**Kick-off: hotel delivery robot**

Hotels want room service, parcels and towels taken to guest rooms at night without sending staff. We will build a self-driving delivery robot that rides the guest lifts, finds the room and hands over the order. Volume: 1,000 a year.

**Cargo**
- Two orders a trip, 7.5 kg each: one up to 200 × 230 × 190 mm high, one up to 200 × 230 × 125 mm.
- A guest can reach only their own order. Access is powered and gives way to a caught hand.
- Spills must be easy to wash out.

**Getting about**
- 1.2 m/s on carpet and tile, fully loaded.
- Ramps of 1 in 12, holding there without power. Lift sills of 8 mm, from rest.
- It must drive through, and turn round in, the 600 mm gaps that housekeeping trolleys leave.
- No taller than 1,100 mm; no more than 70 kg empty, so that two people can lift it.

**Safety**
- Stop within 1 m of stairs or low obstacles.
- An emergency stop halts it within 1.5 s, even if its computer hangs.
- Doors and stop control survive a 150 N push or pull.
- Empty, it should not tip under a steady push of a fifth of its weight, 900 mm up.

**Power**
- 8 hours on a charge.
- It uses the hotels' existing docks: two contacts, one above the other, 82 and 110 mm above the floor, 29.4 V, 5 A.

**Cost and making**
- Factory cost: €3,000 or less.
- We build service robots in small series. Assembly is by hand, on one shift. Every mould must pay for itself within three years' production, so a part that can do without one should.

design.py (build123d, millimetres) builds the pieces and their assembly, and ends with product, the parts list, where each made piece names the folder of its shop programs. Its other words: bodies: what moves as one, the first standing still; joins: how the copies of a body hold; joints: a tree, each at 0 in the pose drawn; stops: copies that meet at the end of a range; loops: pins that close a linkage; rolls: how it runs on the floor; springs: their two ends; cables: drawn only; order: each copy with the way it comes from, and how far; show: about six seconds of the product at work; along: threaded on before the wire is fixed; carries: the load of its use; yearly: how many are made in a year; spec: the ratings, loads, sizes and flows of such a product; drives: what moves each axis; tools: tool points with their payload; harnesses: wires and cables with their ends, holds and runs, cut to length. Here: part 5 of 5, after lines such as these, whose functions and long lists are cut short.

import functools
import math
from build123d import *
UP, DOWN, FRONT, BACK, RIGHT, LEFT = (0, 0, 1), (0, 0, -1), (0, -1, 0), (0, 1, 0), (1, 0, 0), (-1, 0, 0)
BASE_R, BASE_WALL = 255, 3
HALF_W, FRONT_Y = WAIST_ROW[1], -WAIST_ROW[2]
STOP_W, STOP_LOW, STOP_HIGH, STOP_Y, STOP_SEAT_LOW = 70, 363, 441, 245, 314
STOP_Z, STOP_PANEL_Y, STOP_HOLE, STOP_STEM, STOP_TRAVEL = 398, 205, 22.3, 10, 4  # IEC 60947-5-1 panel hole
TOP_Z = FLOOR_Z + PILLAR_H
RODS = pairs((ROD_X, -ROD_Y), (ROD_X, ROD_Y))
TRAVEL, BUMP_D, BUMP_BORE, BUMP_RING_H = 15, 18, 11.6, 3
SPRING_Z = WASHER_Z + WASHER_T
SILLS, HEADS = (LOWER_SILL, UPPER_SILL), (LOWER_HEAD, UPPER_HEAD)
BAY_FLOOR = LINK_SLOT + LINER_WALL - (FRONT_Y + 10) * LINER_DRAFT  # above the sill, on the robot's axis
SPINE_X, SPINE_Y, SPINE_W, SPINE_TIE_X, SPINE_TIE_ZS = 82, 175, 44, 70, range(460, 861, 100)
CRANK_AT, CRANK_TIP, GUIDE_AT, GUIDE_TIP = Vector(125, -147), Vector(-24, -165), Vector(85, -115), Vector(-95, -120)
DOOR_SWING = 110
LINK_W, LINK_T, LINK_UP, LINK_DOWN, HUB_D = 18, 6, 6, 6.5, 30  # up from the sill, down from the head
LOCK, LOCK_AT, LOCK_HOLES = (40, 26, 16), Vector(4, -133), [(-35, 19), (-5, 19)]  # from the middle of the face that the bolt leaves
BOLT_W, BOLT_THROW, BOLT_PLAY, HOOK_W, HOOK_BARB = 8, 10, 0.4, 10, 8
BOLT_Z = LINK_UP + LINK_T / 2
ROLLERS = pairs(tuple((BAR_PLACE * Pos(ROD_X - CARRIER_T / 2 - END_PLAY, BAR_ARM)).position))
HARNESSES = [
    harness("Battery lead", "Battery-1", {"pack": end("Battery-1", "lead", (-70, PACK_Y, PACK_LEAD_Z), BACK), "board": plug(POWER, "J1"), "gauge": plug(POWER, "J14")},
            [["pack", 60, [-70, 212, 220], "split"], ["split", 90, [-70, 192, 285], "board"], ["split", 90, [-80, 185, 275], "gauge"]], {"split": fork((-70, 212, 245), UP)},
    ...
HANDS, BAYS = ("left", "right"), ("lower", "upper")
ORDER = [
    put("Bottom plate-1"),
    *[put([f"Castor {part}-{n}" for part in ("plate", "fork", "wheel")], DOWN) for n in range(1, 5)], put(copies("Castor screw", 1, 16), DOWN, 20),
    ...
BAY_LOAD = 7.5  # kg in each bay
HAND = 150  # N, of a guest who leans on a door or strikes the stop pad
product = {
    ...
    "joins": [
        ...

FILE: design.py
        *[["Service cover-1" if n < 5 else "Top cap-1", f"Peg grommet-{n}", "press"] for n in range(1, 7)],
        # Strips, waist lenses, poster pane and touchscreen sit on double-sided tape that peels off for service
        *[[f"{strip}-{n}", skirt, "glue"] for strip in ("Bumper strip", "Floor light") for n, skirt in ((1, "Front skirt-1"), (2, "Rear skirt-1"))],
        *[[f"{part}-{n}", f"{hand.capitalize()} {host}-1", "glue"] for n, hand in enumerate(HANDS, 1)
          for part, host in (("Waist LED strip", "shell"), ("Waist lens", "shell"), ("Pod lens", "pod"), ("Pod window", "pod"))],
        *[[f"{bay} {part}-1", f"{bay} liner-1", "glue"] for bay in ("Lower", "Upper") for part in ("jamb", "door seal")],
        *[[f"{bay} door pan-1", f"{bay} door-1", "glue"] for bay in ("Lower", "Upper")], *[[f"Pod sensor-{n}", f"Pod window-{2 - n % 2}", "glue"] for n in range(1, 5)],
        ["Dock window-1", "Service cover-1", "glue"], ["Poster pane-1", "Poster frame-1", "glue"],
        ["Touchscreen-1", "Top cap-1", "glue"], ["Sky window-1", "Top cap-1", "glue"], ["Antenna-1", "Head deck-1", "glue"],
        ["Spill tray-1", "Lower liner-1", "rests"], ["Spill tray-2", "Upper liner-1", "rests"],
        *[[f"Battery pad-{n}", f"Battery gate-{n}", "glue"] for n in (1, 2)],
        ["Camera-1", "Oval window-1", "glue"], ["Camera-2", "Top cap-1", "glue"],
    ],
    "loops": [
        *[{"between": [f"{bay} door", f"{bay} guide"], "at": [GUIDE_TIP.X, GUIDE_TIP.Y, head - LINK_DOWN - LINK_T / 2], "axis": UP} for bay, head in zip(BAYS, HEADS)],
        *[{"between": [f"{hand} suspension", "anti-roll bar"], "type": "slot", "along": BACK, "at": at, "axis": RIGHT} for hand, at in zip(HANDS, ROLLERS)],
    ],
    "stops": [
        *[{"joint": f"{hand} suspension", "at": TRAVEL, "between": [f"Spring seat washer-{n}", f"Bump sleeve-{n}"]} for n, hand in enumerate(HANDS, 1)],
        *[{"joint": f"{hand} suspension", "at": -TRAVEL, "between": [f"Wheel carrier-{n}", f"Bump ring-{n}"]} for n, hand in enumerate(HANDS, 1)],
        *[{"joint": f"{bay} crank", "at": at, "between": [f"Lower arm-{n}", f"Stop peg-{n}"]} for n, bay in enumerate(BAYS, 1) for at in (0, DOOR_SWING)],
        *[{"joint": f"{bay} latch", "at": at, "between": [f"Door latch-{n}", f"Door lock-{n}"]} for n, bay in enumerate(BAYS, 1) for at in (0, BOLT_THROW)],
        {"joint": "stop pad", "at": STOP_TRAVEL, "between": ["Stop switch stem-1", "Stop switch body-1"]},
    ],
    "springs": [{"copy": f"Spring-{n}", "from": ["chassis", [x, y, TOP_Z]], "to": [f"{HANDS[x > 0]} suspension", [x, y, SPRING_Z]]} for n, (x, y) in enumerate(RODS, 1)],
    "rolls": {"along": FRONT, "wheels": [*[[f"{hand} wheel", f"Hub motor tyre-{n}"] for n, hand in enumerate(HANDS, 1)], *[[f"castor {n} wheel", f"Castor wheel-{n}"] for n in range(1, 5)]]},
    "drives": [
        *[{"joint": f"{hand} wheel", "by": [f"Hub motor stator-{n}", f"Hub motor rotor-{n}"], "rated": 5, "peak": 9, "speed": 984, "brake": True} for n, hand in enumerate(HANDS, 1)],  # 1.2 m/s
        *[{"joint": f"{bay} crank", "by": [f"Door motor-{n}", f"Door motor shaft-{n}"], "rated": 3.5, "peak": 4, "speed": 48} for n, bay in enumerate(BAYS, 1)],  # the clutch sets the peak
        *[{"joint": f"{bay} latch", "by": [f"Door lock-{n}", f"Door latch-{n}"], "rated": 4, "peak": 8, "speed": 100} for n, bay in enumerate(BAYS, 1)],
    ],
    "tools": [{"on": f"{bay.capitalize()} liner-1", "at": [0, 0, sill + BAY_FLOOR], "payload_kg": BAY_LOAD} for bay, sill in zip(BAYS, SILLS)],
    "carries": [{"on": [f"{bay.capitalize()} liner-1"], "newtons": 10 * BAY_LOAD} for bay in BAYS],
    "harnesses": HARNESSES,
    "cables": [  # the locks' release cables end behind the liners, where staff reach them with the poster frame off
        {"d": 3, "finish": "red plastic", "through": [["chassis", [LOCK_AT.X - LOCK[0] / 2 - 5, y, sill + z], BACK] for y, z in ((LOCK_AT.Y + LOCK[1] / 2, BOLT_Z), (-40, 2), (SPINE_Y - 15, 2))]}
        for sill in SILLS],
    "order": ORDER,
    "show": [
        {"light": True, "move": {"roll": 500}, "seconds": 1.5},
        {"move": {"upper latch": BOLT_THROW, "lower latch": BOLT_THROW}, "seconds": 0.2},
        {"move": {"upper crank": DOOR_SWING}, "seconds": 2.3},
        {"move": {"upper crank": 0, "lower crank": DOOR_SWING}, "seconds": 2.3},
        {"move": {"lower crank": 0}, "seconds": 2.3},
        {"move": {"upper latch": 0, "lower latch": 0}, "seconds": 0.2},
    ],
    "spec": {
        "size": [2 * BASE_R, 2 * BASE_R, 987], "volts": 25.2, "watts": 80, "run_hours": 8,
        "grams": 60000,
        "loads": [{"on": "Stop pad-1", "newtons": HAND, "way": FRONT, "at": [0, STOP_Y, STOP_Z + 30]},
                  *[{"on": f"{bay.capitalize()} door-1", "newtons": HAND, "way": FRONT, "at": [CRANK_TIP.X, FRONT_Y + 2, head - 10]} for bay, head in zip(BAYS, HEADS)],
                  *[{"on": f"{bay.capitalize()} door-1", "newtons": HAND, "way": DOWN, "at": [CRANK_TIP.X, FRONT_Y + 2, head - 3]} for bay, head in zip(BAYS, HEADS)]],
    },
}
